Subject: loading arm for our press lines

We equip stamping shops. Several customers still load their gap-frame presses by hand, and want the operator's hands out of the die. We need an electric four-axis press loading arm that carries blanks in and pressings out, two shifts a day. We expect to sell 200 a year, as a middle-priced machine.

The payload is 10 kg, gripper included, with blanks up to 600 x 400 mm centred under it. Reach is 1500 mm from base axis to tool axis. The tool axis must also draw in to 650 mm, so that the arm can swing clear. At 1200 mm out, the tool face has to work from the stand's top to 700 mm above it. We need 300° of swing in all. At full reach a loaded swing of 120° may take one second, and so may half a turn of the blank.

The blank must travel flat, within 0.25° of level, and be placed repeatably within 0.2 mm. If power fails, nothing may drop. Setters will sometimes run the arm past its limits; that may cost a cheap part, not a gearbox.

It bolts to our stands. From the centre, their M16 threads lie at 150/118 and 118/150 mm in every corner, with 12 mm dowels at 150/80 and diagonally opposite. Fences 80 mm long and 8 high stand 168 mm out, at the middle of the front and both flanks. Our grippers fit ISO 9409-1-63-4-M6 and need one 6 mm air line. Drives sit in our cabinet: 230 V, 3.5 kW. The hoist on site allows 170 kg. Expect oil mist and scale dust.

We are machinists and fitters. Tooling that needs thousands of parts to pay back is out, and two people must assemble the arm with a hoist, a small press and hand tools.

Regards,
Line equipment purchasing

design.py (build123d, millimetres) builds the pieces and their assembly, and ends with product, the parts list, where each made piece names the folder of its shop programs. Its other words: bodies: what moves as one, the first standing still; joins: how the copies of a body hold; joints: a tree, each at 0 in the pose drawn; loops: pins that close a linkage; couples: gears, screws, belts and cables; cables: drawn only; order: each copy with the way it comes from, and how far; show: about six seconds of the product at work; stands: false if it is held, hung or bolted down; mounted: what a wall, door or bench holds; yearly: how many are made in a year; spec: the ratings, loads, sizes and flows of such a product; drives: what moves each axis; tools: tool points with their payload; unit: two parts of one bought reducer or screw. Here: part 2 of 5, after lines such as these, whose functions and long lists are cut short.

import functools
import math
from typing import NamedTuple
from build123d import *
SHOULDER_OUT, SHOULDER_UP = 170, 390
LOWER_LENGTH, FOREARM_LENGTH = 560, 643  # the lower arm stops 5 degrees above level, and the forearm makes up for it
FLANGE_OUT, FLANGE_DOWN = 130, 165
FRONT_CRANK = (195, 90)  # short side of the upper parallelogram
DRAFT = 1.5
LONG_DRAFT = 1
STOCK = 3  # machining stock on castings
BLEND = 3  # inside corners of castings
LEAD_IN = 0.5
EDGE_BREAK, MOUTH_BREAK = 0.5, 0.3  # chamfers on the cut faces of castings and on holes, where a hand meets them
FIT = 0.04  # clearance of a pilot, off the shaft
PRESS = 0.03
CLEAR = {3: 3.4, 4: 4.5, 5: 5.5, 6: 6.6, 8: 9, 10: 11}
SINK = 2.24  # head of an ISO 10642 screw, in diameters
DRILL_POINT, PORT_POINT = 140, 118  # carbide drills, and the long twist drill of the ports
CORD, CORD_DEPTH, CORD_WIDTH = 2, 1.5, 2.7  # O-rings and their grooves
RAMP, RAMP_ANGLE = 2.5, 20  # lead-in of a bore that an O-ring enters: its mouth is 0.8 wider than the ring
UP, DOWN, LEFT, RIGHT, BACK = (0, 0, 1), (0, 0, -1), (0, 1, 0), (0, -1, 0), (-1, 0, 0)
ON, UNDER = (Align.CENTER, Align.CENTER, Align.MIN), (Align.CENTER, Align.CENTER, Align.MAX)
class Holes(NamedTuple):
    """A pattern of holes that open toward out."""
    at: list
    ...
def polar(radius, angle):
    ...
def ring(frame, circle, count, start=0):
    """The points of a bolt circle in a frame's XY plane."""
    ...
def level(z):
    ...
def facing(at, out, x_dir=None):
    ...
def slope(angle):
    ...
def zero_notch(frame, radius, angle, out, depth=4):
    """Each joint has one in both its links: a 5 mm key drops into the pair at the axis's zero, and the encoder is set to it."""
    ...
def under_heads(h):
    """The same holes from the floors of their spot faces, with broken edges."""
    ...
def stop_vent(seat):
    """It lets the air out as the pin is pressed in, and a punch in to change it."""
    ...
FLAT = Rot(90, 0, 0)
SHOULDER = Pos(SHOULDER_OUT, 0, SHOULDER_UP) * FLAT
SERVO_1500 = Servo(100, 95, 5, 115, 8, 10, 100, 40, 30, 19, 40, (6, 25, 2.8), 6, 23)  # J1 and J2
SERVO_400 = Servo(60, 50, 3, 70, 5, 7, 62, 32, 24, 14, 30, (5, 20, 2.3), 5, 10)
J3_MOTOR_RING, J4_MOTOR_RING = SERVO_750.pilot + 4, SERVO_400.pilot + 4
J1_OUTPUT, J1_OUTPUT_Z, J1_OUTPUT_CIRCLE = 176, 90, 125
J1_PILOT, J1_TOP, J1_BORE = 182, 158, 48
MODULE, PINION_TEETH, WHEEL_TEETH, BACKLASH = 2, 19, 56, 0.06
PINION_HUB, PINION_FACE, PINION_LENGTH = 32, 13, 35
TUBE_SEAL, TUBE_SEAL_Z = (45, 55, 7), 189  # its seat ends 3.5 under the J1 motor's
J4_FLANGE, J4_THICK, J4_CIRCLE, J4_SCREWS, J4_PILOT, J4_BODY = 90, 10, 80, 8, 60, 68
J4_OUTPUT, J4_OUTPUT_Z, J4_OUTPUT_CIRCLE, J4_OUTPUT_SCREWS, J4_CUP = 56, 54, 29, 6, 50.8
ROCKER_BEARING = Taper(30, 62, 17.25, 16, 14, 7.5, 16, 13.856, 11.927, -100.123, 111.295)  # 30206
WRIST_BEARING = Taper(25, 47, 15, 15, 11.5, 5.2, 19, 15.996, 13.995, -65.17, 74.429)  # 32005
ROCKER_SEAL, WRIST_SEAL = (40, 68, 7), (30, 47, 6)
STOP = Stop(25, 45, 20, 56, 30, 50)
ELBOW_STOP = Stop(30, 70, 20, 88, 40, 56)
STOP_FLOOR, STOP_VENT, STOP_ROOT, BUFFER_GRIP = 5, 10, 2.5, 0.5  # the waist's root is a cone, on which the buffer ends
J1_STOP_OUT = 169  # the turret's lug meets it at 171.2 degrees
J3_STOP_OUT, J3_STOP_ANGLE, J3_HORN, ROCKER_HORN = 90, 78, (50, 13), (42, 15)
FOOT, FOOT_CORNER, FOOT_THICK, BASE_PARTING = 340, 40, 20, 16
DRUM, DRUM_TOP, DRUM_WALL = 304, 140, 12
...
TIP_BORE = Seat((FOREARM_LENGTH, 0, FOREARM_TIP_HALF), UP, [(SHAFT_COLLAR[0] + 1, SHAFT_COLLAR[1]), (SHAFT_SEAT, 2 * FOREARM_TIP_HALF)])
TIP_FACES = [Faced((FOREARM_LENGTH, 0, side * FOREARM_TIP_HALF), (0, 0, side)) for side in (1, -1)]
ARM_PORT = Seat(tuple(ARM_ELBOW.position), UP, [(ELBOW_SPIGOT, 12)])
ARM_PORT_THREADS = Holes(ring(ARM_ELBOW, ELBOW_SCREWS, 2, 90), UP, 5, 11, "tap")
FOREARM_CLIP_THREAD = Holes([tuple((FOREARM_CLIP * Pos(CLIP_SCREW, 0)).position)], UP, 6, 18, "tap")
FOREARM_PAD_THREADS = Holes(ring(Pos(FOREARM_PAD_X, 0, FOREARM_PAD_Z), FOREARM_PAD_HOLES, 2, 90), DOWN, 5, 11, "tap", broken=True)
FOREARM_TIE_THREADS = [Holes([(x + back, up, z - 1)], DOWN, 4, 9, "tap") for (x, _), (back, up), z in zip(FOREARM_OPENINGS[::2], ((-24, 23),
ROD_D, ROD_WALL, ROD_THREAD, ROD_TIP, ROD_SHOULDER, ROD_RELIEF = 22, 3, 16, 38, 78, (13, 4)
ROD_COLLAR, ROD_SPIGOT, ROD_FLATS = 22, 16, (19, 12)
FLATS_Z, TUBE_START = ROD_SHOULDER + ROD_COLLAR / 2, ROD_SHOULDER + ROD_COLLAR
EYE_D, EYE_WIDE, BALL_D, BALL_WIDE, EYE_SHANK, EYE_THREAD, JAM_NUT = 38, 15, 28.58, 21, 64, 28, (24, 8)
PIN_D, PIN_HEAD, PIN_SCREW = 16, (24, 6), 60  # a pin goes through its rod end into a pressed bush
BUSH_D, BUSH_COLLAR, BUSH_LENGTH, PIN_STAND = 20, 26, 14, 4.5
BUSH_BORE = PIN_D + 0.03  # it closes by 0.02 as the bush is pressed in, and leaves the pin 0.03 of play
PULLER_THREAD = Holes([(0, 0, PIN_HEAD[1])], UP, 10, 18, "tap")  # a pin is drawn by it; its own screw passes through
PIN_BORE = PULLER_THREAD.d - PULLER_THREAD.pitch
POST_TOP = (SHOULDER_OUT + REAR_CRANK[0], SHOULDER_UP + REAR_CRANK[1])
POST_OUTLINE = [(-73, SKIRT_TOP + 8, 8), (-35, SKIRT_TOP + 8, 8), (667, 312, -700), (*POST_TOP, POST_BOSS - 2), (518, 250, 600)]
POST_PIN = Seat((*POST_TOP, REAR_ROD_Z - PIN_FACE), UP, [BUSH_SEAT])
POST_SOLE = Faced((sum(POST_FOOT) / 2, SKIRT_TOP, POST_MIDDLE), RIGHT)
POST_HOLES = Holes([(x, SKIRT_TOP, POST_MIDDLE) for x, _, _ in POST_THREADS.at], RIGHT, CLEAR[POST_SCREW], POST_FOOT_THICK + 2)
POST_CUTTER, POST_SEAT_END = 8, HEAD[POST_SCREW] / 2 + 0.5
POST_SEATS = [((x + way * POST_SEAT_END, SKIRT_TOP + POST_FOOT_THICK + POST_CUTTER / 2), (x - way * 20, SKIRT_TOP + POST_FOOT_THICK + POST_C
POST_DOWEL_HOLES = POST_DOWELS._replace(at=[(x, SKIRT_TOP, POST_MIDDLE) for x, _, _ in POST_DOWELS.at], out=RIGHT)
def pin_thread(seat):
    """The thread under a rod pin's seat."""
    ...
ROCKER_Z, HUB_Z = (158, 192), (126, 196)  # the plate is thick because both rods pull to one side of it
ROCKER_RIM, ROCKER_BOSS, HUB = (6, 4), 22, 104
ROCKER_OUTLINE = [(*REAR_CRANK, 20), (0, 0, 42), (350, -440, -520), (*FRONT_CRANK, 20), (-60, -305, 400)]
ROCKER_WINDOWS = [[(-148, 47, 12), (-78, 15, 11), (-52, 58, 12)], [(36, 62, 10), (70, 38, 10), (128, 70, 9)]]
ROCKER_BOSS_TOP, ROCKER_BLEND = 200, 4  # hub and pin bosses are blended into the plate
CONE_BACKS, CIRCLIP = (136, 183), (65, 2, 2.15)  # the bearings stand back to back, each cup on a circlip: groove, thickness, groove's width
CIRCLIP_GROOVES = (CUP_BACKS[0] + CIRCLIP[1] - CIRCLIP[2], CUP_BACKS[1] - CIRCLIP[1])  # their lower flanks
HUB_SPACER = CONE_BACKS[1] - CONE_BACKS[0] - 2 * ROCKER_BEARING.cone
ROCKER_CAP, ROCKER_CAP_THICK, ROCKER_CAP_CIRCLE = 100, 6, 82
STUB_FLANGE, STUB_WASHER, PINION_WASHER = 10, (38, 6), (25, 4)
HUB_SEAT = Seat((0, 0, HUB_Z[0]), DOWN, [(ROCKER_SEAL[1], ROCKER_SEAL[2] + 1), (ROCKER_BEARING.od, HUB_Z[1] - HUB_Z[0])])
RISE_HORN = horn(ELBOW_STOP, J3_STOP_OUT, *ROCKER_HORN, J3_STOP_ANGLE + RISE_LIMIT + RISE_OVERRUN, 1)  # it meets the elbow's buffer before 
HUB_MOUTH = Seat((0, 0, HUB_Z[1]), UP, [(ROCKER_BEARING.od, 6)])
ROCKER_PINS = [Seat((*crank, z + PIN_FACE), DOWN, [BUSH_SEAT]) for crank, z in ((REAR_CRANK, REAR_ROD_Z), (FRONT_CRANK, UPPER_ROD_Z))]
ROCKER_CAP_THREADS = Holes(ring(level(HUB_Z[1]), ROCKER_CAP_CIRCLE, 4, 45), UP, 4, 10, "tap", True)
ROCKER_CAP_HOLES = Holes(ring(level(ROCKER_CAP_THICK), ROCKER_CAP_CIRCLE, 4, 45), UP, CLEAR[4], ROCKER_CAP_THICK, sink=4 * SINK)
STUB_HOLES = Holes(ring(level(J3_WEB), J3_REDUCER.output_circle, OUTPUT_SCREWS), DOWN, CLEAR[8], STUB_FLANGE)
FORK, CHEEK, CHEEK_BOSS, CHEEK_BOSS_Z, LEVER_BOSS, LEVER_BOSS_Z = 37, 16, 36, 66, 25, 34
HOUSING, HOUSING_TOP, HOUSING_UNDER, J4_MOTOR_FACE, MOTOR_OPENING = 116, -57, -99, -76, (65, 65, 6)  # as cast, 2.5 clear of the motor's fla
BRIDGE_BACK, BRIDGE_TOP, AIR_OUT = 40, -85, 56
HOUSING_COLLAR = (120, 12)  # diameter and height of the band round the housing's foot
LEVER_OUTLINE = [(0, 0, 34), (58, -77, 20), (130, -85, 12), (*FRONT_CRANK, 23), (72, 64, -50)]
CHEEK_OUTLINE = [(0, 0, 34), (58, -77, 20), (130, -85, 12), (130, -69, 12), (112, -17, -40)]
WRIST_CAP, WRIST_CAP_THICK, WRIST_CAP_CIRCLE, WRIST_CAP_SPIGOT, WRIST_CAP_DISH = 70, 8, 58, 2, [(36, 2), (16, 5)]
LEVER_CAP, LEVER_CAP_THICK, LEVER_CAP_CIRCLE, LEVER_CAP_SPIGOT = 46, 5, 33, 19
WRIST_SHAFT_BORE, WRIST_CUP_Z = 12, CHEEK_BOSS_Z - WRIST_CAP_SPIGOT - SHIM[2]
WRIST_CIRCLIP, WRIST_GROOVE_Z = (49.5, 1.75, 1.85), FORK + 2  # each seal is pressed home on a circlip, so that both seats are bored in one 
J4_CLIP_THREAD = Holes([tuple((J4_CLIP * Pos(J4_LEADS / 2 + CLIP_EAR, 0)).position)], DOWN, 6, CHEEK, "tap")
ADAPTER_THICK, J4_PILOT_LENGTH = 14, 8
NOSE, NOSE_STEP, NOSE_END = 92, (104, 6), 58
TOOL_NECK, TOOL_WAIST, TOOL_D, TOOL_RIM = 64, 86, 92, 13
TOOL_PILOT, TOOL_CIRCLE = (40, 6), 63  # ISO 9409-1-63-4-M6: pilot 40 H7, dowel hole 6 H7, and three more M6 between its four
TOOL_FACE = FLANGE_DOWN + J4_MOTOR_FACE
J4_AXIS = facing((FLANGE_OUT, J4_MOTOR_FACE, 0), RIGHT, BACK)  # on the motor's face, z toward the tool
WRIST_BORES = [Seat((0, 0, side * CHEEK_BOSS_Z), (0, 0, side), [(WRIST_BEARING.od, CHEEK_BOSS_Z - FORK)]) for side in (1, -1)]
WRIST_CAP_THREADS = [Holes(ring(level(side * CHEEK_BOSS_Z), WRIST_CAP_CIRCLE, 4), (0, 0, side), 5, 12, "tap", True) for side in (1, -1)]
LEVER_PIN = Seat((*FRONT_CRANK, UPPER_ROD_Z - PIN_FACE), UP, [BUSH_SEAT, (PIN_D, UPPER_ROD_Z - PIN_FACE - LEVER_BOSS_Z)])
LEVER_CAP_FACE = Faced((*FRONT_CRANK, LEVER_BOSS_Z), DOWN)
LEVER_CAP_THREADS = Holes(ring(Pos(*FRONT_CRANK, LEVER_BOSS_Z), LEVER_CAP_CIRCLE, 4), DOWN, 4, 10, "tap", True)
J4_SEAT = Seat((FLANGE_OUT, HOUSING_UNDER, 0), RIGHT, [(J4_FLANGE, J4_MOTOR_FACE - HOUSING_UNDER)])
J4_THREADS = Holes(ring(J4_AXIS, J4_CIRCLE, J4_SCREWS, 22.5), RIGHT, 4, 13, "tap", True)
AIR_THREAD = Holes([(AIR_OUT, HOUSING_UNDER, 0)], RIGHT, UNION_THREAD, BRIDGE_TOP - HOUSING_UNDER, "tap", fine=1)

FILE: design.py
TOOL_DOWEL = Holes(ring(level(TOOL_FACE), TOOL_CIRCLE, 1), UP, 6, 8, "ream", True, broken=True)
J4_DOWEL = Holes(ring(level(J4_OUTPUT_Z), J4_OUTPUT_CIRCLE, 1, 30), DOWN, 5, 7, "ream", True)
NOSE_ZERO, TOOL_ZERO = zero_notch(level(NOSE_END), NOSE / 2, 0, UP), zero_notch(level(NOSE_END + 2), TOOL_WAIST / 2, 0, DOWN)


# ---- Features that many pieces share
def belt(circles, inset=0):
    """The outline that runs anticlockwise round circles (x, y, r) like a belt; a negative r is a hollow bend."""
    wheels = [(Vector(x, y), r - inset) for x, y, r in circles]
    pairs = list(zip(wheels, wheels[1:] + wheels[:1]))
    normals = [math.degrees(math.atan2((b - a).Y, (b - a).X) - math.acos((ra - rb) / (b - a).length)) for (a, ra), (b, rb) in pairs]
    edges = []
    for k, ((a, ra), (b, rb)) in enumerate(pairs):
        turn = (normals[k] - normals[k - 1]) % 360 - (360 if ra < 0 else 0)
        edges.append(Edge.make_three_point_arc(*(a + Vector(*polar(ra, normals[k - 1] + turn * part)) for part in (0, 0.5, 1))))
        edges.append(Edge.make_line(a + Vector(*polar(ra, normals[k])), b + Vector(*polar(rb, normals[k]))))
    return Face(Wire(edges))


def corners(x0, x1, y0, y1, r):
    """The circles of a rounded rectangle."""
    return [(x0 + r, y0 + r, r), (x1 - r, y0 + r, r), (x1 - r, y1 - r, r), (x0 + r, y1 - r, r)]


def drafted(circles, z0, z1, edge=0, inset=0, draft=DRAFT):
    """An outline, or one circle, drawn from z0 to z1 with draft and a rounded far edge."""
    x, y, r = circles[0]
    outline = belt(circles, inset) if len(circles) > 1 else Face(Wire.make_circle(r - inset, Plane(origin=(x, y, 0))))
    way = math.copysign(1, z1 - z0)
    outline = level(z0) * (outline if outline.normal_at().Z * way > 0 else -outline)
    with BuildPart() as block:
        extrude(outline, abs(z1 - z0) / math.cos(math.radians(draft)) + 1, dir=(0, 0, way), taper=draft)
        split(bisect_by=Plane.XY.offset(z1), keep=Keep.BOTTOM if way > 0 else Keep.TOP)
        if edge:
            fillet(block.faces().sort_by(Axis.Z)[-1 if way > 0 else 0].edges(), edge)
    return block.part


def slab(circles, z0, z1, edge=0, parting=None, inset=0, draft=DRAFT):
    """An outline drafted both ways from its parting plane."""
    parting = (z0 + z1) / 2 if parting is None else parting
    with BuildPart() as block:
        for z in (z0, z1):
            add(drafted(circles, parting, z, edge, inset, draft))
    return block.part


def blend(body, other, radius=BLEND):
    """Two bodies as one, with a fillet along their seam."""
    both, skins = body + other, (body.shell(), other.shell())
    return both.fillet(radius, [edge for edge in both.edges() if all(skin.distance_to(edge @ t) < 0.01 for skin in skins for t in (0.2, 0.7))])


def chamfered(points):
    """Corners (diameter, z) or (diameter, z, chamfer) of a turned outline, as plain (diameter, z) points."""
    out = []
    for k, (d, z, *cut) in enumerate(points):
        here = Vector(d / 2, z)
        for other in (points[k - 1], points[(k + 1) % len(points)]) if cut else ():
            step = here + (Vector(other[0] / 2, other[1]) - here).normalized() * cut[0]
            out.append((round(2 * step.X, 3), round(step.Y, 3)))
        out += [] if cut else [(d, z)]
    return out


def half_section(points):
    """The sketch that is revolved about Z."""
    return Face(Wire.make_polygon([(d / 2, 0, z) for d, z in chamfered(points)]))


def turned(points):
    with BuildPart() as piece:
        revolve(half_section(points), Axis.Z)
    return piece.part


def drill(*patterns):
    """Cuts hole patterns in the piece that is being built."""
    for h in patterns:
        mouth = [(h.head[0], BLEND), (h.head[0], -h.head[1]), (h.d, -h.head[1])] if h.head else [(h.sink, 0), (h.d, (h.d - h.sink) / 2)] if h.sink else [(h.d, 0)]
        if h.broken:
            d = mouth[0][0]
            mouth = [(d + 4 * MOUTH_BREAK, MOUTH_BREAK), (d, -MOUTH_BREAK), *mouth[1:]]
        core = h.d - h.pitch if h.kind == "tap" else h.d
        run_out = [(h.d, -h.depth), (core, -h.depth)] if h.kind == "tap" else []
        end = [*run_out, (core, -h.drilled), (0, -h.drilled - core / 2 / slope((PORT_POINT if h.passage else DRILL_POINT) / 2))] if h.blind else [(h.d, -h.depth), (0, -h.depth)]
        tool = turned([(0, mouth[0][1]), *mouth, *end])
        add([facing(at, h.out) * tool for at in h.at], mode=Mode.SUBTRACT)


def lead_in(d, z, sealed):
    """The corners of a bore's mouth at the height z: a chamfer, or the ramp for an O-ring."""
    wide, deep = (RAMP * slope(RAMP_ANGLE), RAMP) if sealed else (LEAD_IN, LEAD_IN)
    return [(round(d + 2 * wide, 2), z), (d, z - deep)]


def bore(*seats):
    """Cuts stepped bores, with a lead-in at the mouth of each step, in the piece that is being built."""
    for seat in seats:
        points, top = [(0, 0)], 0
        for k, (d, depth) in enumerate(seat.steps):
            points += [*lead_in(d, -top, k in seat.sealed), (d, -depth)]
            top = depth
        add(facing(seat.at, seat.out) * turned([*points, (0, -top)]), mode=Mode.SUBTRACT)


def notch(*notches):
    """Cuts notches in the piece that is being built."""
    for n in notches:
        run = Vector(n.end) - Vector(n.start)
        add(facing(n.start, n.out, run) * level(-n.depth) * Solid.extrude(belt([(x, 0, n.width / 2) for x in (0, run.length)]), (0, 0, n.depth + 1)), mode=Mode.SUBTRACT)


def slot(*slots):
    """Cuts closed slots, each with a lead-in, in the piece that is being built."""
    for n in slots:
        notch(n)
        run = Vector(n.end) - Vector(n.start)
        add(facing(n.start, n.out, run) * drafted([(x, 0, n.width / 2 + LEAD_IN) for x in (0, run.length)], 0, -2 * LEAD_IN, draft=45), mode=Mode.SUBTRACT)


def cut_face(part, faced):
    """The flat face of a piece that lies at a point, or round it."""
    plane = Plane(origin=faced.at, z_dir=faced.out)
    return min((face for face in part.faces().filter_by(plane) if abs(plane.to_local_coords(face.center()).Z) < 0.01), key=lambda face: face.distance_to(faced.at))


def break_edges(piece, *cut):
    """Chamfers the outlines of cut faces of the piece that is being built."""
    for faced in cut:
        edges = cut_face(piece, faced).outer_wire().edges()
        if len(edges) > 1:
            chamfer(edges, EDGE_BREAK)
        else:  # a round boss
            d = 2 * edges[0].radius
            add(facing(faced.at, faced.out) * turned([(d - 4 * EDGE_BREAK, EDGE_BREAK), (d + 2 * EDGE_BREAK, EDGE_BREAK), (d + 2 * EDGE_BREAK, -2 * EDGE_BREAK)]), mode=Mode.SUBTRACT)


def face_groove(bore_d, z, way):
    """Cuts a face groove for an O-ring in the piece that is being built; way is where the face looks."""
    inner, outer = groove_walls(bore_d)
    add(turned([(inner, z), (outer, z), (outer, z - way * CORD_DEPTH), (inner, z - way * CORD_DEPTH)]), mode=Mode.SUBTRACT)


def groove_walls(bore_d):
    return bore_d - 0.4, bore_d - 0.4 + 2 * CORD_WIDTH


def face_off(at, out, size, high=20):
    """Takes the stock off a face of the piece that is being built: size is a diameter, or a length and a width."""
    plane = Plane(origin=at, z_dir=out, x_dir=(0, 1, 0) if abs(out[0]) else (1, 0, 0))
    if isinstance(size, tuple):
        add(plane.location * Solid.make_box(*size, high, Plane(origin=(-size[0] / 2, -size[1] / 2, 0))), mode=Mode.SUBTRACT)
    else:
        add(Solid.make_cylinder(size / 2, high, plane), mode=Mode.SUBTRACT)


# ---- Castings: each has its form as cast, the rooms that cores leave in it, and its machining
@functools.cache
def base_form():
    foot = corners(-FOOT / 2, FOOT / 2, -FOOT / 2, FOOT / 2, FOOT_CORNER)
    drum = drafted([(0, 0, DRUM / 2)], BASE_PARTING, DRUM_TOP + STOCK, draft=LONG_DRAFT)
    box = drafted(corners(-BOX_BACK - 5, -100, -BOX_WIDE / 2, BOX_WIDE / 2, 10), BASE_PARTING, BOX_TOP, 6, draft=LONG_DRAFT)
    with BuildPart() as form:
        add(drafted(foot, BASE_PARTING, -STOCK))
        add(drafted(foot, BASE_PARTING, FOOT_THICK, 3))
        add(blend(drum, box, 4))
        with BuildSketch(Plane.XZ):  # blend from the drum to the foot
            with Locations((DRUM / 2 - 5, BASE_PARTING + 1)):
                Rectangle(12.8, 11, align=Align.MIN)
            with Locations((DRUM / 2 + 7.8, FOOT_THICK + 7.9)):
                Circle(8.1, mode=Mode.SUBTRACT)
        revolve(axis=Axis.Z)
        add(drafted(J1_STOP_BOSS, BOX_TOP - 1, DRUM_TOP + STOCK, draft=3))
        add(drafted([(0, 0, DRUM / 2 - DRUM_WALL - 1)], DRUM_TOP + STOCK, DECK_TOP, 6), mode=Mode.SUBTRACT)  # well for the J1 reducer
    return form.part


@functools.cache
def base_room():
    """The cable room under the deck, and the box."""
    wide, high = BOX_WINDOW
    with BuildPart() as box:
        with Locations((-BOX_BACK + BOX_WALL + 4, 0, BOX_MIDDLE)):
            Box(110, BOX_WIDE - 2 * BOX_WALL, BOX_TOP - BOX_MIDDLE - BOX_WALL + high / 2 + 5, align=(Align.MIN, Align.CENTER, Align.CENTER))
        fillet(box.edges(), 5)
        with Locations((0, 0, DECK_UNDER)):
            Cylinder(DRUM / 2 - 1, DRUM_TOP, align=ON, mode=Mode.SUBTRACT)
    with BuildPart() as room:
        with Locations((0, 0, DECK_UNDER)):
            Cylinder(DRUM / 2 - DRUM_WALL, DECK_UNDER + STOCK, align=UNDER)
        fillet(room.edges().sort_by(Axis.Z)[-1], 6)
        add(box.part)
        add(drafted([(0, 0, DECK_PAD / 2)], DECK_UNDER + 1, DECK_PAD_Z - STOCK, draft=3), mode=Mode.SUBTRACT)
        add(drafted(J1_STOP_BOSS, BOX_TOP - 1, DRUM_TOP - STOP.depth - STOP_FLOOR, 2), mode=Mode.SUBTRACT)
        add(facing(BASE_EARTH.at[0], BACK) * Solid.make_cylinder(EARTH_BOSS / 2, 2 * DRUM_WALL + 4, Plane.XY.reverse()), mode=Mode.SUBTRACT)
        with BuildSketch(Plane(BOX_FACE).offset(10)):
            RectangleRounded(wide, high, 5)
        extrude(amount=-30)
    return room.part


def make_base():
    with BuildPart() as base:
        add(base_form())
        add(base_room(), mode=Mode.SUBTRACT)
        face_off(*FOOT_FACE, (FOOT + 10, FOOT + 10))
        face_off(*DRUM_FACE, 2 * (J1_STOP_OUT + STOP.boss))
        face_off(*PLATE_FACE, (BOX_WIDE + 10, 2 * BOX_MIDDLE))
        with BuildSketch(Plane(BOX_FACE)):
            RectangleRounded(*GASKET)
        extrude(amount=-GASKET_REBATE, mode=Mode.SUBTRACT)
        face_off((0, 0, DECK_PAD_Z), DOWN, DECK_PAD + 4)
        notch(*FOOT_FLATS, *FOOT_RELIEFS)
        break_edges(base, FOOT_FACE, DRUM_FACE, PLATE_FACE)
        bore(BASE_SEAT, J1_STOP)
        notch(BASE_ZERO)
        slot(J1_SLOT)
        drill(ANCHOR_HOLES, under_heads(ANCHOR_HOLES), FOOT_DOWELS, J1_OUTPUT_HOLES, TUBE_THREADS, stop_vent(J1_STOP), PLATE_THREADS, DECK_BRACKET_THREADS, BASE_EARTH, J1_SUMP, J1_DRAIN, *WELL_DRAINS)
    return base.part


def roof(crown, x, along):
    """All that lies over a deck which falls to both sides by the draft, from x along a way."""
    drop = SKIRT * slope(LONG_DRAFT)
    return Solid.extrude(Face(Wire.make_polygon([(x, -SKIRT, crown - drop), (x, 0, crown), (x, SKIRT, crown - drop), (x, SKIRT, crown + 30), (x, -SKIRT, crown + 30)])), along)


def flare(inset=0):
    """The neck's front: it leaves the skirt upright and sweeps forward under the barrel."""
    tip = 215 if not inset else 160
    with BuildPart() as neck:
        with Locations((0, 0, SKIRT_TOP - 10)):
            Cylinder(tip - inset, SHOULDER_UP - SKIRT_TOP + 20, align=ON)
        with BuildSketch(Plane.XZ):
            with Locations((NECK_R + 85, 232)):
                Circle(85 + inset)
                Rectangle(2 * (85 + inset), 60, align=(Align.CENTER, Align.MAX))
        revolve(axis=Axis.Z, mode=Mode.SUBTRACT)
    return neck.part


def hood_top(x):
    return HOOD_BACK_TOP + (x - HOOD_BACK) * slope(HOOD_SLOPE)


def behind_seam(gap=0):
    """All that lies behind the seam between hood and turret, over the deck."""
    top = 2 * SHOULDER_UP
    points = [(-SKIRT, SKIRT_TOP - 5), (HOOD_FRONT + gap, SKIRT_TOP - 5), (HOOD_FRONT + gap - (top - SKIRT_TOP) * slope(LONG_DRAFT), top), (-SKIRT, top)]
    return Solid.extrude(Face(Wire.make_polygon([(x, -SKIRT, z) for x, z in points])), (0, 2 * SKIRT, 0))


def seam_arch(inset, foot=0):
    """The hood's section at its seam, so far inside its skin, and carried so far under the deck."""
    high = hood_top(HOOD_FRONT - HOOD_SEAL) - SKIRT_TOP - inset
    with BuildSketch() as arch:
        with Locations((0, -foot)):
            Trapezoid(2 * (HOOD_HALF - inset), high + foot, 90 - LONG_DRAFT, align=(Align.CENTER, Align.MIN))
        fillet(arch.vertices().group_by(Axis.Y)[-1], HOOD_SEAL_CORNER - inset)
    return arch.sketch.face()


def seam_rim(z, thick):
    """A rim that reaches as far in as the hood's seal, from so far before the collar's face."""
    return SEAM * level(z) * Solid.extrude((seam_arch(-HOOD_WALL, 2 * STOCK) - seam_arch(HOOD_SEAL_INSET + HOOD_SEAL, 2 * STOCK)).face(), (0, 0, thick))


NECK_OUTLINE = [(78, SKIRT_TOP - 10, 12), (240, SKIRT_TOP - 10, 12), (226, 372, 12), (100, 372, 16), (78, 290, 12)]
COLLAR_OUTLINE = [(50, SKIRT_TOP - 4, 20), (108, SKIRT_TOP - 4, 20), (150, hood_top(150) - 25, 20), (50, hood_top(50) - 24, 20)]


@functools.cache
def collar():
    """The turret's part of the hood; what lies behind the seam is a core print."""
    return FLAT * slab(COLLAR_OUTLINE, -COLLAR_HALF, COLLAR_HALF, HOOD_EDGE - 2, draft=LONG_DRAFT)


@functools.cache
def turret_form():
    with BuildPart() as skirt:
        with Locations((0, 0, SKIRT_UNDER - STOCK)):
            Cylinder(SKIRT / 2, SKIRT_TOP - SKIRT_UNDER + STOCK + 5, rotation=(0, 0, 180), align=ON)
        fillet(skirt.edges().sort_by(Axis.Z)[-1], 12)
        add(roof(DECK_CROWN, -SKIRT, (2 * SKIRT, 0, 0)), mode=Mode.SUBTRACT)
        for along in ((SKIRT, 0, 0), (-8, 0, 8)):  # in front the deck is left as cast
            add(roof(FRONT_CROWN, DECK_FRONT - 1, along), mode=Mode.SUBTRACT)
    with BuildPart() as neck:
        add(FLAT * slab(NECK_OUTLINE, -NECK_LEFT, COLLAR_HALF, parting=0, draft=LONG_DRAFT))
        add(flare(), mode=Mode.INTERSECT)
    barrel = SHOULDER * (drafted(TEAR[:1], 0, BARREL_RIGHT + STOCK, BARREL_EDGE, draft=LONG_DRAFT) + drafted(TEAR, 0, -BARREL_LEFT - STOCK, draft=LONG_DRAFT))
    stop_lug = FLAT * slab(corners(SKIRT / 2 - 10, LUG_OUT, *LUG_Z, 4), -LUG_WIDE / 2, LUG_WIDE / 2, 2)
    with BuildPart() as form:
        add(blend(blend(blend(skirt.part, stop_lug, 2), neck.part, 4) + (collar() - behind_seam(HOOD_GAP)), barrel, 4))
        add(SHOULDER * drafted([(*J2_STOP_AT, STOP.boss / 2)], COLLAR_HALF - 6, BARREL_RIGHT + STOCK, draft=3))
    return form.part


@functools.cache
def skirt_room():
    """The gear room, and the ring that lightens the skirt."""
    with BuildPart() as room:
        with BuildSketch(Plane.XZ) as half:
            with Locations((0, SKIRT_UNDER - STOCK - 1)):
                Rectangle(J1_PILOT / 2 - STOCK, GEAR_ROOM_TOP - SKIRT_UNDER + STOCK + 1, align=Align.MIN)
            with Locations((SKIRT_HOLLOW / 2, SKIRT_UNDER - STOCK - 1)):
                Rectangle((SKIRT - SKIRT_HOLLOW) / 2 - SKIRT_WALL, GEAR_ROOM_TOP - SKIRT_UNDER + STOCK + 1, align=Align.MIN)
            fillet([v for v in half.vertices() if v.X > 1 and v.Y > SKIRT_UNDER], 3)
        revolve(axis=Axis.Z)
        with Locations((0, 0, GEAR_ROOM_TOP - 1)):
            Cylinder(J1_BORE / 2 - STOCK, SKIRT_TOP - GEAR_ROOM_TOP + 6, align=ON)
    return room.part

@functools.cache
def head_room():
    """The cable way through collar and neck, and the rooms of the J2 motor and reducer."""
    with BuildPart() as neck:
        add(FLAT * slab(NECK_OUTLINE, BARREL_WALL - NECK_LEFT, COLLAR_HALF - BARREL_WALL, 2, parting=0, inset=BARREL_WALL, draft=LONG_DRAFT))
        add(flare(BARREL_WALL), mode=Mode.INTERSECT)
        split(bisect_by=Plane.XY.offset(330), keep=Keep.BOTTOM)
    with BuildPart() as motor:
        add(drafted(TEAR, -BARREL_LEFT - STOCK - 1, J2_MOTOR_FACE - STOCK, 4, BARREL_WALL + 1.5, draft=0.2))
        for x, y in COVER_POINTS:
            add(drafted([(x, y, 9)], -BARREL_LEFT - STOCK - 2, 24 - BARREL_LEFT, 4), mode=Mode.SUBTRACT)
    with BuildPart() as room:
        add(FLAT * slab(COLLAR_OUTLINE, BARREL_WALL - COLLAR_HALF - 1, COLLAR_HALF - BARREL_WALL + 1, 5, inset=BARREL_WALL - 1, draft=LONG_DRAFT))
        add(seam_rim(0, COLLAR_BEAD), mode=Mode.SUBTRACT)
        add(neck.part)
        split(bisect_by=Plane.XY.offset(SKIRT_TOP + 1))
        with Locations(SHOULDER):
            Cylinder(BARREL / 2 - 3, 3 * BARREL_LEFT, mode=Mode.SUBTRACT)
        add(SHOULDER * drafted(TEAR, 0, -BARREL_LEFT, inset=3, draft=LONG_DRAFT), mode=Mode.SUBTRACT)
        add(SHOULDER * drafted([(*J2_STOP_AT, STOP.boss / 2)], COLLAR_HALF, BARREL_RIGHT - STOP.depth - STOP_FLOOR, 3), mode=Mode.SUBTRACT)
        add(SHOULDER * slab(CABLE_WINDOW, *CABLE_WINDOW_Z, 5))
        add(SHOULDER * motor.part)
        (wide, step), (pilot, _) = J2_SEAT.steps
        add(SHOULDER * turned([(0, BARREL_RIGHT + STOCK + 1), (wide - 2 * STOCK, BARREL_RIGHT + STOCK + 1), (wide - 2 * STOCK, BARREL_RIGHT - step + STOCK), (pilot - 2 * STOCK, BARREL_RIGHT - step + STOCK),
                               (pilot - 2 * STOCK, J2_WALL_RIGHT, 2), (SERVO_1500.pilot - 2 * STOCK, J2_WALL_RIGHT), (SERVO_1500.pilot - 2 * STOCK, J2_MOTOR_FACE - 2 * STOCK), (0, J2_MOTOR_FACE - 2 * STOCK)]))
    return room.part


def make_turret():
    with BuildPart() as turret:
        add(turret_form())
        add(skirt_room(), mode=Mode.SUBTRACT)
        add(head_room(), mode=Mode.SUBTRACT)
        face_off((0, 0, SKIRT_UNDER), DOWN, SKIRT + 10)
        extrude(level(SKIRT_TOP) * belt(corners(-SKIRT, DECK_FRONT, -DECK_HALF, DECK_HALF, DECK_CORNER)), 10, dir=UP, mode=Mode.SUBTRACT)
        for side in (1, -1):  # the edges of the deck's steps are broken
            add(drafted([(x, side * (DECK_HALF - 1), EDGE_BREAK) for x in DECK_STEP], DECK_RIM - 1, DECK_RIM + 1, draft=-45), mode=Mode.SUBTRACT)
        face_off(J2_SEAT.at, RIGHT, BARREL + 10)
        face_off(J2_STOP.at, RIGHT, STOP.boss + 4)
        face_off(*BARREL_END, 2 * (TEAR_OUT + TEAR_R))
        face_off(*J2_MOTOR_PAD)
        bore(J1_SEAT, GEAR_SEAT, J1_MOTOR_SEAT, J2_SEAT, J2_MOTOR_SEAT, J2_MOTOR_MOUTH, J2_STOP)
        notch(TURRET_ZERO, BARREL_ZERO)
        break_edges(turret, SKIRT_FACE, BARREL_END, J2_STOP)
        drill(J1_CASE_THREADS, J1_MOTOR_THREADS, J1_GREASE, LIFTING_THREADS, *LIFTING_MOUTHS, under_heads(LIFTING_THREADS), HOOD_THREADS, BRACKET_THREADS, POST_THREADS, POST_DOWELS)
        drill(J2_CASE_THREADS, J2_MOTOR_THREADS, J2_GREASE, COVER_THREADS, stop_vent(J2_STOP))
    return turret.part


def hood_body(inset=0):
    with BuildPart() as body:
        add(drafted(corners(HOOD_BACK, HOOD_FRONT + 60, -HOOD_HALF, HOOD_HALF, HOOD_CORNER), SKIRT_TOP, 2 * SHOULDER_UP - 250, inset=inset, draft=LONG_DRAFT))
        split(bisect_by=Plane((HOOD_BACK, 0, HOOD_BACK_TOP), z_dir=(-slope(HOOD_SLOPE), 0, 1)).offset(-inset), keep=Keep.BOTTOM)
        fillet(body.faces().sort_by(Axis.Z)[-1].edges(), HOOD_EDGE - inset)
        add(drafted(corners(HOOD_BACK, HOOD_FRONT + 60, -HOOD_HALF, HOOD_HALF, HOOD_CORNER), SKIRT_TOP, SKIRT_TOP - STOCK, inset=inset, draft=LONG_DRAFT))
    return body.part


@functools.cache
def hood_form():
    bosses = [slab([(x, y, HOOD_BOSS_R), (x, y * 0.7, HOOD_BOSS_R)], SKIRT_TOP - STOCK, top, parting=SKIRT_TOP, draft=LONG_DRAFT) for holes in HOOD_HOLES for x, y, top in holes.at]
    with BuildPart() as form:
        add(functools.reduce(blend, bosses, hood_body()))
        add(behind_seam(), mode=Mode.INTERSECT)
    return form.part


@functools.cache
def hood_room():
    with BuildPart() as room:
        add(hood_body(HOOD_WALL))
        add(seam_rim(-HOOD_SEAL_ROOM, -HOOD_LAND), mode=Mode.SUBTRACT)
    return room.part


def make_hood():
    with BuildPart() as hood:
        add(hood_form())
        add(hood_room(), mode=Mode.SUBTRACT)
        face_off((0, 0, SKIRT_TOP), DOWN, (2 * SKIRT, SKIRT))
        with Locations(PORT_PLATE_PLACE):
            Box(HOOD_SLIT, HOOD_ELBOW_AT[1] - SKIRT_TOP + 1, 2 * HOOD_WALL + 2, align=(Align.CENTER, Align.MAX, Align.CENTER), mode=Mode.SUBTRACT)
        drill(*HOOD_HOLES, HOOD_PORT, HOOD_PORT_THREADS, NAME_PLATE_THREADS)
    return hood.part


@functools.cache
def cover_dome(wall=0):
    """A straight rim, flush with the barrel's end, and a bevelled crown."""
    knee = COVER_STRAIGHT - 0.35 * wall
    inset = BARREL_LEFT * slope(LONG_DRAFT) + wall
    bevel = math.degrees(math.atan2(COVER_INSET, COVER_DEPTH - COVER_STRAIGHT))
    with BuildPart() as form:
        add(drafted(TEAR, -BARREL_LEFT + STOCK, -BARREL_LEFT - knee, inset=inset - STOCK * slope(DRAFT)))
        add(drafted(TEAR, -BARREL_LEFT - knee, -BARREL_LEFT - COVER_DEPTH + wall, 3, inset + knee * slope(DRAFT), bevel))
    return form.part


@functools.cache
def cover_form():
    with BuildPart() as form:
        add(cover_dome())
        for angle in COVER_ANGLES:  # notches for the screws
            notch = [(*polar(COVER_CIRCLE / 2 + out, angle), COVER_NOTCH / 2) for out in (0, 20)]
            add(drafted(notch, -BARREL_LEFT - COVER_DEPTH, -BARREL_LEFT - COVER_GRIP - 1), mode=Mode.SUBTRACT)
    return form.part


@functools.cache
def cover_room():
    with BuildPart() as room:
        add(cover_dome(COVER_WALL))
        for x, y in COVER_POINTS:  # walls round the notches
            add(drafted([(x, y, COVER_NOTCH / 2 + COVER_WALL)], -BARREL_LEFT - COVER_DEPTH, -BARREL_LEFT + STOCK + 1), mode=Mode.SUBTRACT)
    return room.part


def make_shoulder_cover():
    with BuildPart() as cover:
        add(cover_form())
        add(cover_room(), mode=Mode.SUBTRACT)
        face_off((0, 0, -BARREL_LEFT), UP, 3 * BARREL)
        drill(COVER_HOLES)
    return cover.part


@functools.cache
def post_form():
    with BuildPart() as form:
        add(blend(slab(POST_OUTLINE, *POST_Z, 4), slab([(*POST_TOP, POST_BOSS)], POST_Z[0] - 2, POST_PIN.at[2] + STOCK, 3, POST_MIDDLE)))
        add(slab(corners(*POST_FOOT, SKIRT_TOP - STOCK, SKIRT_TOP + POST_FOOT_THICK + 2, 4), POST_Z[0] - 1, POST_Z[1] + 1, 2, draft=LONG_DRAFT))
    return form.part


def make_post():
    with BuildPart() as post:
        add(post_form())
        face_off(*POST_SOLE, (120, 40))
        face_off(POST_PIN.at, UP, 2 * POST_BOSS + 4)
        with BuildSketch(Plane.XY.offset(POST_MIDDLE)):  # seats of the screws' heads
            for a, b in POST_SEATS:
                SlotCenterPoint(tuple((Vector(a) + Vector(b)) / 2)[:2], a, POST_CUTTER)
        extrude(amount=POST_Z[1] - POST_MIDDLE + 2, both=True, mode=Mode.SUBTRACT)
        bore(POST_PIN)
        break_edges(post, POST_SOLE, POST_PIN)
        drill(pin_thread(POST_PIN), POST_HOLES, POST_DOWEL_HOLES)
    return post.part


@functools.cache
def lower_arm_form():
    inner, outer = LOWER_Z
    with BuildPart() as form:
        add(slab(LOWER_OUTLINE, inner, outer, LOWER_EDGE, LOWER_PARTING))
        for frame, horns in ((Pos(), J2_HORNS), (LOWER_TIP, J3_HORNS)):
            add([frame * drafted(outline, LOWER_PARTING, HORN_TOP, 3) for outline in horns])
        add(drafted([(0, 0, J2_POCKET / 2)], outer + 1, J2_WEB, 5), mode=Mode.SUBTRACT)
        add(drafted([(LOWER_LENGTH, 0, STUB_D / 2 - 1.5)], outer + 1, J3_WEB + STOCK, 3), mode=Mode.SUBTRACT)
        add(Pos(*LOWER_PAD_AT) * drafted(corners(-LOWER_PAD[0] / 2, LOWER_PAD[0] / 2, -LOWER_PAD[1] / 2, LOWER_PAD[1] / 2, 6), inner + 1, inner - LOWER_PAD[2], 1.5, draft=5))
        for clip in LOWER_CLIPS:
            ends = [(clip * Pos(x, 0)).position for x in (0, CLIP_PAD_LENGTH)]
            add(drafted([(at.X, at.Y, CLIP_PAD) for at in ends], outer - 1, outer + CLIP_PAD_TOP, draft=5).split(Plane(clip), Keep.BOTTOM))
    return form.part


@functools.cache
def lower_arm_room():
    with BuildPart() as room:
        add(slab(LOWER_OUTLINE, LOWER_Z[0] + LOWER_WALL, LOWER_Z[1] - LOWER_WALL, 4, LOWER_PARTING, LOWER_WALL))
        with Locations((LOWER_ROOM[0], 0, LOWER_Z[0])):
            Box(LOWER_ROOM[1] - LOWER_ROOM[0], 200, 2 * LOWER_Z[1], align=(Align.MIN, Align.CENTER, Align.CENTER), mode=Mode.INTERSECT)
        with Locations(*[(x, y, LOWER_Z[0] - 1) for x, y in LOWER_OPENINGS]):
            Cylinder(LOWER_OPENING / 2, LOWER_WALL + 2, align=ON)
    return room.part


def make_lower_arm():
    with BuildPart() as arm:
        add(lower_arm_form())
        add(lower_arm_room(), mode=Mode.SUBTRACT)
        bore(J2_OUTPUT_SEAT, J3_OUTPUT_SEAT, STUB_SEAT, ARM_COVER_SEAT)
        notch(*LOWER_ZEROS)
        slot(*LOWER_SLOTS)
        drill(J2_OUTPUT_HOLES, J3_OUTPUT_HOLES, ARM_GREASE, J3_DRAIN, ARM_COVER_THREADS, *LOWER_CLIP_THREADS, LOWER_TIE_THREADS, LOWER_PAD_THREADS)
    return arm.part


def forearm_section(x, deep, wide, rim):
    """A box section across the forearm, crowned by its draft, with or without raised rims on its sides."""
    crown = deep - wide * slope(DRAFT)
    side = [(crown, wide, 3.5), (crown - rim[0] + 1.5, wide, 2), (crown - rim[0] - 1.5, wide - rim[1], 2)] if rim else [(crown, wide, 5)]
    half = [(deep, 0, 0), *side, *[(-y, z, r) for y, z, r in side[::-1]]]
    points = half + [(-y, -z, r) for y, z, r in half]
    with BuildSketch(Plane.YZ.offset(x)) as section:
        Polygon(*[(y, z) for y, z, _ in points], align=None)
        for y, z, r in points:
            if r:
                fillet(section.vertices().sort_by_distance((y, z, 0))[0], r)
    return section.sketch.face()


@functools.cache
def forearm_form():
    left, right = ELBOW_Z
    port = FOREARM_OPENINGS[0][0]
    (wide, step), (pilot, _) = J3_SEAT.steps
    with BuildPart() as form:
        loft([forearm_section(*row, FOREARM_RIM) for row in FOREARM_ROWS])
        add(drafted([(0, 0, ELBOW_BARREL / 2)], 0, left, 4, draft=LONG_DRAFT))
        add(drafted([(0, 0, ELBOW_BARREL / 2)], 0, right + STOCK, draft=LONG_DRAFT))
        add(slab([(*polar(out, J3_STOP_ANGLE), ELBOW_STOP.boss / 2) for out in (ELBOW_BARREL / 3, J3_STOP_OUT)], J3_STOP_BOSS_END, right + STOCK, 2, 0))
        add(slab([(FOREARM_LENGTH, 0, FOREARM_TIP / 2)], -FOREARM_TIP_HALF - STOCK, FOREARM_TIP_HALF + STOCK, 2))
        add(drafted([(port, -14, 25), (port, 14, 25)], 30, PORT_PAD_Z + 2, draft=3))
        add(FOREARM_CLIP * drafted([(0, 0, 12), (CLIP_SCREW, 0, 12)], -15, 0, 1.5, draft=5))
        add(drafted([(FOREARM_PAD_X, side * FOREARM_PAD_HOLES / 2, 9) for side in (-1, 1)], FOREARM_PAD_Z + 7, FOREARM_PAD_Z, 1.5, draft=5))
        add(drafted([(0, 0, ELBOW_RECESS / 2)], left - 1, J3_MOTOR_FACE - STOCK, 4), mode=Mode.SUBTRACT)
        add(drafted([(0, 0, wide / 2 - 2)], right + STOCK + 1, right - step + STOCK, 2), mode=Mode.SUBTRACT)
        add(drafted([(0, 0, pilot / 2 - 2)], right - step + STOCK + 1, J3_WALL_RIGHT, 3), mode=Mode.SUBTRACT)
    return form.part


@functools.cache
def forearm_room():
    with BuildPart() as room:
        loft([forearm_section(*row, None) for row in FOREARM_ROOM])
        (port, wide), *others = FOREARM_OPENINGS
        with Locations((port, 0, 0)):
            Cylinder(wide / 2, 50, align=UNDER)
            Cylinder(ELBOW_SPIGOT / 2 - STOCK, 50, align=ON)
        for x, d in others:
            with Locations((x, 0, 0)):
                Cylinder(d / 2, 100)
    return room.part


def make_forearm():
    with BuildPart() as arm:
        add(forearm_form())
        add(forearm_room(), mode=Mode.SUBTRACT)
        face_off(J3_SEAT.at, UP, 2 * J3_STOP_OUT + ELBOW_STOP.boss + 4)
        for face in TIP_FACES:
            face_off(*face, FOREARM_TIP + 2)
        face_off(ARM_PORT.at, UP, (52, 80))
        face_off(*J3_MOTOR_PAD)
        break_edges(arm, J3_SEAT, ARM_PORT, *TIP_FACES)
        bore(J3_SEAT, J3_MOTOR_SEAT, J3_MOTOR_MOUTH, TIP_BORE, ARM_PORT, J3_STOP)
        face_groove(J3_MOTOR_RING, J3_MOTOR_FACE, -1)
        notch(FOREARM_ZERO)
        drill(J3_CASE_THREADS, J3_MOTOR_THREADS, J3_GREASE, ARM_PORT_THREADS, FOREARM_CLIP_THREAD, FOREARM_PAD_THREADS, *FOREARM_TIE_THREADS, stop_vent(J3_STOP))
    return arm.part


@functools.cache
def rocker_form():
    middle, (rim, sunk) = sum(ROCKER_Z) / 2, ROCKER_RIM
    bosses = [((0, 0, HUB / 2), HUB_Z[0], HUB_Z[1] + STOCK), *(((*pin.at[:2], ROCKER_BOSS + 1), pin.at[2], ROCKER_BOSS_TOP) for pin in ROCKER_PINS)]
    plate = slab(ROCKER_OUTLINE, *ROCKER_Z, 2.5, draft=3)
    for circle, face, top in bosses:
        plate = blend(plate, slab([circle], face - STOCK, top, 2, middle), ROCKER_BLEND)
    with BuildPart() as form:
        add(plate)
        for z, way in zip(ROCKER_Z, (1, -1)):  # the sides are sunk between rims, and keep their full thickness round the bosses
            with BuildPart(mode=Mode.SUBTRACT) as panel:
                add(drafted(ROCKER_OUTLINE, z - way, z + way * sunk, inset=rim, draft=8))
                for circle, _, _ in bosses:
                    add(drafted([circle], z + way * sunk, z - way, inset=-2 * ROCKER_BLEND, draft=8), mode=Mode.SUBTRACT)
                fillet(panel.faces().sort_by(Axis.Z)[-1 if way > 0 else 0].edges(), 2)
        for window in ROCKER_WINDOWS:
            add(slab(window, *ROCKER_Z, 2, inset=-rim, draft=3))
        for window in ROCKER_WINDOWS:
            for z in (ROCKER_Z[0] - 1, ROCKER_Z[1] + 1):
                add(drafted(window, z, middle, inset=-abs(z - middle) * slope(3), draft=3), mode=Mode.SUBTRACT)
        add(drafted(RISE_HORN, middle, HUB_Z[0] + 4, 3))
    return form.part


@functools.cache
def rocker_room():
    with BuildPart() as room:
        with Locations((0, 0, sum(HUB_Z) / 2)):
            Cylinder(ROCKER_BEARING.od / 2 - STOCK, HUB_Z[1] - HUB_Z[0] + 2 * STOCK + 2)
    return room.part


def make_rocker():
    with BuildPart() as rocker:
        add(rocker_form())
        add(rocker_room(), mode=Mode.SUBTRACT)
        face_off(HUB_SEAT.at, DOWN, HUB + 4)
        face_off((0, 0, HUB_Z[1]), UP, HUB + 4)
        for pin in ROCKER_PINS:
            face_off(pin.at, DOWN, 2 * ROCKER_BOSS + 6)
        bore(HUB_SEAT, HUB_MOUTH, *ROCKER_PINS)
        with Locations(*map(level, CIRCLIP_GROOVES)):  # DIN 472 grooves
            Cylinder(CIRCLIP[0] / 2, CIRCLIP[2], align=ON, mode=Mode.SUBTRACT)
        break_edges(rocker, HUB_SEAT, HUB_MOUTH, *ROCKER_PINS)
        drill(ROCKER_CAP_THREADS, *map(pin_thread, ROCKER_PINS))
    return rocker.part

@functools.cache
def wrist_form():
    with BuildPart() as housing:
        with Locations(J4_AXIS * level(J4_MOTOR_FACE - HOUSING_TOP)):
            Cylinder(HOUSING / 2, HOUSING_TOP - HOUSING_UNDER + STOCK, align=ON)
        fillet(housing.edges().filter_by(GeomType.CIRCLE).sort_by(Axis.Y)[-1], 4)
    lever, cheek = (blend(drafted(outline, side * FORK, side * (FORK + CHEEK), 5), drafted([(0, 0, CHEEK_BOSS + 0.5)], side * FORK, side * (CHEEK_BOSS_Z + STOCK), 2))
                    for outline, side in ((LEVER_OUTLINE, 1), (CHEEK_OUTLINE, -1)))
    pin_boss = slab([(*FRONT_CRANK, LEVER_BOSS + 1)], LEVER_BOSS_Z - STOCK, LEVER_PIN.at[2] + STOCK, 2, FORK)
    with BuildPart() as form:
        add(blend(blend(lever, pin_boss, 2), housing.part))
        add(cheek)
        add(slab(corners(BRIDGE_BACK, FLANGE_OUT, HOUSING_UNDER - STOCK, BRIDGE_TOP, 5), -FORK - 6, FORK + 6, 3, draft=LONG_DRAFT))
        add(facing(J4_SEAT.at, LEFT, BACK) * turned([(0, -STOCK), (HOUSING_COLLAR[0], -STOCK), (*HOUSING_COLLAR, 1.5), (0, HOUSING_COLLAR[1])]))
    return form.part


@functools.cache
def wrist_room():
    """The cored bores of the pivot and of the J4 drive, and the opening for its motor."""
    with BuildPart() as room:
        with Locations(J4_AXIS * level(STOCK)):
            Cylinder(J4_FLANGE / 2 - STOCK, J4_MOTOR_FACE - HOUSING_UNDER + 1, align=ON)
        with BuildSketch(Plane(J4_AXIS).offset(STOCK)):
            RectangleRounded(*MOTOR_OPENING)
        extrude(amount=J4_MOTOR_FACE - HOUSING_TOP - STOCK - 1)
        Cylinder(WRIST_BEARING.od / 2 - STOCK, 2 * (CHEEK_BOSS_Z + STOCK + 1))
    return room.part


def make_wrist():
    with BuildPart() as wrist:
        add(wrist_form())
        add(wrist_room(), mode=Mode.SUBTRACT)
        face_off(J4_SEAT.at, RIGHT, (2 * FLANGE_OUT, 2 * HOUSING))
        for seat in WRIST_BORES:
            face_off(seat.at, seat.out, 2 * CHEEK_BOSS + 4)
        face_off(LEVER_PIN.at, UP, 2 * LEVER_BOSS + 6)
        face_off(*LEVER_CAP_FACE, 2 * LEVER_BOSS + 6)
        bore(*WRIST_BORES, LEVER_PIN, J4_SEAT)
        with Locations(*[level(side * (WRIST_GROOVE_Z + WRIST_CIRCLIP[2] / 2)) for side in (1, -1)]):  # DIN 472 grooves
            Cylinder(WRIST_CIRCLIP[0] / 2, WRIST_CIRCLIP[2], mode=Mode.SUBTRACT)
        break_edges(wrist, *WRIST_BORES, LEVER_PIN, LEVER_CAP_FACE, J4_SEAT)
        drill(*WRIST_CAP_THREADS, LEVER_CAP_THREADS, J4_THREADS, AIR_THREAD, J4_CLIP_THREAD)
    return wrist.part


# ---- Turned pieces: half sections as (diameter, z) or (diameter, z, chamfer), up the outside and down the inside
def groove(d, z):
    """An O-ring's groove in a pilot, from z up."""
    return [(d - FIT, z), (d - 2 * CORD_DEPTH, z), (d - 2 * CORD_DEPTH, z + CORD_WIDTH), (d - FIT, z + CORD_WIDTH)]


def washer(d, thick, screw):
    """An end washer for a countersunk screw."""
    return [(CLEAR[screw], 0), (d, 0, 0.3), (d, thick, 0.5), (screw * SINK, thick), (CLEAR[screw], thick - (screw * SINK - CLEAR[screw]) / 2)]


TUBE_GROOVE_Z = -8
# Where a seal's lip runs, the steel is hardened to 52 HRC and ground without lead, to DIN 3760.
TUBE_LAND, STUB_LAND = (TUBE_SEAL_Z - J1_OUTPUT_Z - 5, TUBE_SEAL_Z - J1_OUTPUT_Z + TUBE_SEAL[2] + 5), (HUB_Z[0] - 4, CONE_BACKS[0])
STUB_SHOULDER, STUB_STEP, STUB_END = CONE_BACKS[0], CONE_BACKS[0] + ROCKER_BEARING.cone, CONE_BACKS[1] - 0.5
STUB_JOURNAL, STUB_SLIDE = ROCKER_BEARING.bore + 0.017, ROCKER_BEARING.bore - 0.01  # m5 and g5: the outer cone slides off to change the spacer; the end washer clamps both
CABLE_TUBE = [(TUBE_BORE, -TUBE_PILOT, 1), (TUBE_D - FIT, -TUBE_PILOT, 0.8), *groove(TUBE_D, TUBE_GROOVE_Z), (TUBE_D - FIT, 0), (TUBE_FLANGE, 0, 0.5), (TUBE_FLANGE, TUBE_FLANGE_THICK, 0.5),
              (TUBE_D, TUBE_FLANGE_THICK), (TUBE_D, TUBE_LENGTH - TUBE_NOSE[1]), (TUBE_NOSE[0], TUBE_LENGTH), (TUBE_BORE, TUBE_LENGTH, 1)]
PINION_BLANK = [(SERVO_1500.shaft, 0, 0.5), (PINION_HUB, 0, 0.5), (PINION_HUB, PINION_LENGTH - PINION_FACE), (MODULE * (PINION_TEETH + 2), PINION_LENGTH - PINION_FACE),
                (MODULE * (PINION_TEETH + 2), PINION_LENGTH, 0.8), (SERVO_1500.shaft, PINION_LENGTH, 0.5)]
STUB_FOOT, STUB_GROOVE_Z, STUB_NECK = J3_WEB - STUB_PILOT_LENGTH, J3_WEB - 8, J3_WEB + STUB_FLANGE + 4
STUB = [(0, STUB_FOOT), (STUB_PILOT - FIT, STUB_FOOT, 1), *groove(STUB_PILOT, STUB_GROOVE_Z), (STUB_PILOT - FIT, J3_WEB), (STUB_D, J3_WEB, 0.8), (STUB_D, J3_WEB + STUB_FLANGE, 0.5),
        (ROCKER_SEAL[0] + 8, J3_WEB + STUB_FLANGE), (ROCKER_SEAL[0], STUB_NECK),
        (ROCKER_SEAL[0], STUB_SHOULDER, 1), (STUB_JOURNAL, STUB_SHOULDER), (STUB_JOURNAL, STUB_STEP), (STUB_SLIDE, STUB_STEP), (STUB_SLIDE, STUB_END, 1), (0, STUB_END)]
STUB_THREAD = Holes([(0, 0, STUB_END)], UP, 10, 22, "tap", True)
BEARING_SPACER = [(ROCKER_BEARING.bore + 0.1, 0, 0.5), (STUB_WASHER[0], 0, 0.3), (STUB_WASHER[0], HUB_SPACER, 0.3), (ROCKER_BEARING.bore + 0.1, HUB_SPACER, 0.5)]  # faced to length at fitting, which sets the preload
ROCKER_CAP_SECTION = [(0, 0), (46, 0), (46, -3), (ROCKER_BEARING.od - FIT, -3, 0.5), (ROCKER_BEARING.od - FIT, 0), (ROCKER_CAP, 0, 0.3), (ROCKER_CAP, ROCKER_CAP_THICK, 2.5), (0, ROCKER_CAP_THICK)]
PIN_END = -BALL_WIDE - PIN_STAND - BUSH_LENGTH + 1
ROD_PIN = [(PIN_BORE, PIN_END, 0.3), (PIN_D - FIT / 2, PIN_END, 1), (PIN_D - FIT / 2, 0), *washer(*PIN_HEAD, 8)[1:-1], (PIN_BORE, PIN_HEAD[1] - (8 * SINK - PIN_BORE) / 2)]
PIN_BUSH = [(BUSH_BORE, -BUSH_LENGTH, 0.3), (BUSH_D + PRESS, -BUSH_LENGTH, 0.5), (BUSH_D + PRESS, 0), (BUSH_COLLAR, 0, 0.3), (BUSH_COLLAR, PIN_STAND, 2), (BUSH_BORE, PIN_STAND, 0.5)]
ROD_STUD = [(0, ROD_TIP), (ROD_THREAD, ROD_TIP, 1.5), (ROD_THREAD, ROD_SHOULDER - ROD_RELIEF[1]), (ROD_RELIEF[0], ROD_SHOULDER - ROD_RELIEF[1]), (ROD_RELIEF[0], ROD_SHOULDER), (ROD_D, ROD_SHOULDER, 1),
            (ROD_D, TUBE_START, 1), (ROD_D - 2 * ROD_WALL - 0.4, TUBE_START), (ROD_D - 2 * ROD_WALL - 0.4, TUBE_START + ROD_SPIGOT, 1), (0, TUBE_START + ROD_SPIGOT)]
SHAFT_HALF, SHAFT_MIDDLE, SHAFT_ENDS = WRIST_CUP_Z - 0.5, SHAFT_SEAT + PRESS, WRIST_BEARING.bore + 0.017  # pressed into the forearm; m5 for the cones
COLLAR_Z = FOREARM_TIP_HALF - SHAFT_COLLAR[1]
WRIST_SHAFT = [(WRIST_SHAFT_BORE, -SHAFT_HALF, 0.5), (SHAFT_ENDS, -SHAFT_HALF, 1), (SHAFT_ENDS, -FOREARM_TIP_HALF), (SHAFT_MIDDLE, -FOREARM_TIP_HALF, 0.5), (SHAFT_MIDDLE, COLLAR_Z), (SHAFT_COLLAR[0], COLLAR_Z, 0.3),
               (SHAFT_COLLAR[0], FOREARM_TIP_HALF, 0.3), (SHAFT_ENDS, FOREARM_TIP_HALF), (SHAFT_ENDS, SHAFT_HALF, 1), (WRIST_SHAFT_BORE, SHAFT_HALF, 0.5)]
SLEEVE_LENGTH = WRIST_CUP_Z - WRIST_BEARING.width - FOREARM_TIP_HALF
SEAL_SLEEVE = [(WRIST_BEARING.bore + 0.1, 0, 0.3), (WRIST_SEAL[0], 0, 0.3), (WRIST_SEAL[0], SLEEVE_LENGTH, 0.6), (WRIST_BEARING.bore + 0.1, SLEEVE_LENGTH, 0.3)]
DISH_FLOORS = [WRIST_CAP_THICK - deep for _, deep in WRIST_CAP_DISH]
WRIST_CAP_SECTION = [(0, 0), (41, 0), (41, -WRIST_CAP_SPIGOT), (WRIST_BEARING.od - FIT, -WRIST_CAP_SPIGOT, 0.3), (WRIST_BEARING.od - FIT, 0), (WRIST_CAP, 0, 0.3), (WRIST_CAP, WRIST_CAP_THICK, 1),
                     (WRIST_CAP_DISH[0][0], WRIST_CAP_THICK, 0.5), (WRIST_CAP_DISH[0][0], DISH_FLOORS[0]), (WRIST_CAP_DISH[1][0], DISH_FLOORS[0], MOUTH_BREAK), (WRIST_CAP_DISH[1][0], DISH_FLOORS[1]), (0, DISH_FLOORS[1])]
LEVER_CAP_SECTION = [(0, -LEVER_CAP_SPIGOT), (PIN_D - FIT, -LEVER_CAP_SPIGOT, 0.5), (PIN_D - FIT, 0), (LEVER_CAP, 0, 0.3), (LEVER_CAP, LEVER_CAP_THICK, 0.8), (0, LEVER_CAP_THICK)]
LEVER_CAP_THREAD = Holes([(0, 0, -LEVER_CAP_SPIGOT)], DOWN, 8, LEVER_CAP_SPIGOT + LEVER_CAP_THICK, "tap")
ADAPTER = [(SERVO_400.pilot, 0, 0.5), (J4_FLANGE - FIT, 0, 0.8), (J4_FLANGE - FIT, ADAPTER_THICK, 0.5), *lead_in(J4_PILOT, ADAPTER_THICK, True),
           (J4_PILOT, ADAPTER_THICK - J4_PILOT_LENGTH - 1), (SERVO_400.pilot, ADAPTER_THICK - J4_PILOT_LENGTH - 1)]
NOSE_Z = ADAPTER_THICK + J4_THICK
NOSE_SECTION = [(J4_BODY, NOSE_Z, 0.5), (NOSE_STEP[0], NOSE_Z, 0.5), (NOSE_STEP[0], NOSE_Z + NOSE_STEP[1], 1.5), (NOSE, NOSE_Z + NOSE_STEP[1]), (NOSE, NOSE_END, 0.5), (J4_BODY, NOSE_END, 0.5)]
TOOL_FLANGE = [(0, J4_OUTPUT_Z), (J4_OUTPUT, J4_OUTPUT_Z), (J4_OUTPUT, J4_OUTPUT_Z - 3, 0.5), (TOOL_NECK, J4_OUTPUT_Z - 3, 0.5), (TOOL_NECK, NOSE_END + 2), (TOOL_WAIST, NOSE_END + 2, 0.5), (TOOL_WAIST, TOOL_FACE - TOOL_RIM),
               (TOOL_D, TOOL_FACE - TOOL_RIM, 1), (TOOL_D, TOOL_FACE, 1), (TOOL_PILOT[0], TOOL_FACE, 0.5), (TOOL_PILOT[0], TOOL_FACE - TOOL_PILOT[1]), (0, TOOL_FACE - TOOL_PILOT[1])]


def make_cable_tube():
    with BuildPart() as tube:
        revolve(half_section(CABLE_TUBE), Axis.Z)
        drill(TUBE_HOLES)
    return tube.part


def gear_outline(teeth):
    """Involute teeth of 20 degrees; one points along x."""
    pitch = MODULE * teeth / 2
    base, tip, root = pitch * math.cos(math.radians(20)), pitch + MODULE, pitch - 1.25 * MODULE

    def half_tooth(r):
        roll = math.acos(base / max(r, base))
        return math.degrees((math.pi * MODULE / 2 - BACKLASH) / (2 * pitch) + slope(20) - math.radians(20) - math.tan(roll) + roll)

    start, edges = max(base, root), []
    radii = [start + (tip - start) * part for part in (0, 0.1, 0.3, 0.6, 1)]
    for k in range(teeth):
        angle, following = 360 * k / teeth, 360 * (k + 1) / teeth
        rise, fall = ([polar(r, angle + side * half_tooth(r)) for r in radii] for side in (-1, 1))
        gap = [polar(root, angle + half_tooth(root)), polar(root, (angle + following) / 2), polar(root, following - half_tooth(root))]
        edges += [Edge.make_spline([Vector(p) for p in rise]), Edge.make_three_point_arc(rise[-1], polar(tip, angle), fall[-1]), Edge.make_spline([Vector(p) for p in fall[::-1]]), Edge.make_three_point_arc(*gap)]
        if base > root:
            edges += [Edge.make_line(fall[0], gap[0]), Edge.make_line(gap[2], polar(base, following - half_tooth(base)))]
    return Face(Wire(edges))


def keyway(servo, z0, z1):
    """Cuts a hub's DIN 6885 keyway in the piece that is being built."""
    with Locations((0, 0, z0)):
        Box(servo.shaft / 2 + servo.key[2], servo.key[0], z1 - z0, align=(Align.MIN, Align.CENTER, Align.MIN), mode=Mode.SUBTRACT)


def make_pinion():
    with BuildPart() as pinion:
        extrude(gear_outline(PINION_TEETH), PINION_LENGTH, dir=UP)
        revolve(half_section(PINION_BLANK), Axis.Z, mode=Mode.INTERSECT)
        keyway(SERVO_1500, 0, PINION_LENGTH)
    return pinion.part


def make_pinion_washer():
    return turned(washer(*PINION_WASHER, 6))


def make_rocker_stub():
    with BuildPart() as stub:
        revolve(half_section(STUB), Axis.Z)
        drill(STUB_HOLES, STUB_THREAD)
    return stub.part


def make_bearing_spacer():
    return turned(BEARING_SPACER)


def make_stub_washer():
    return turned(washer(*STUB_WASHER, 10))


def make_rocker_cap():
    with BuildPart() as cap:
        revolve(half_section(ROCKER_CAP_SECTION), Axis.Z)
        drill(ROCKER_CAP_HOLES)
    return cap.part


def make_rod_pin():
    with BuildPart() as pin:
        revolve(half_section(ROD_PIN), Axis.Z)
        drill(PULLER_THREAD)
    return pin.part


def make_pin_bush():
    return turned(PIN_BUSH)
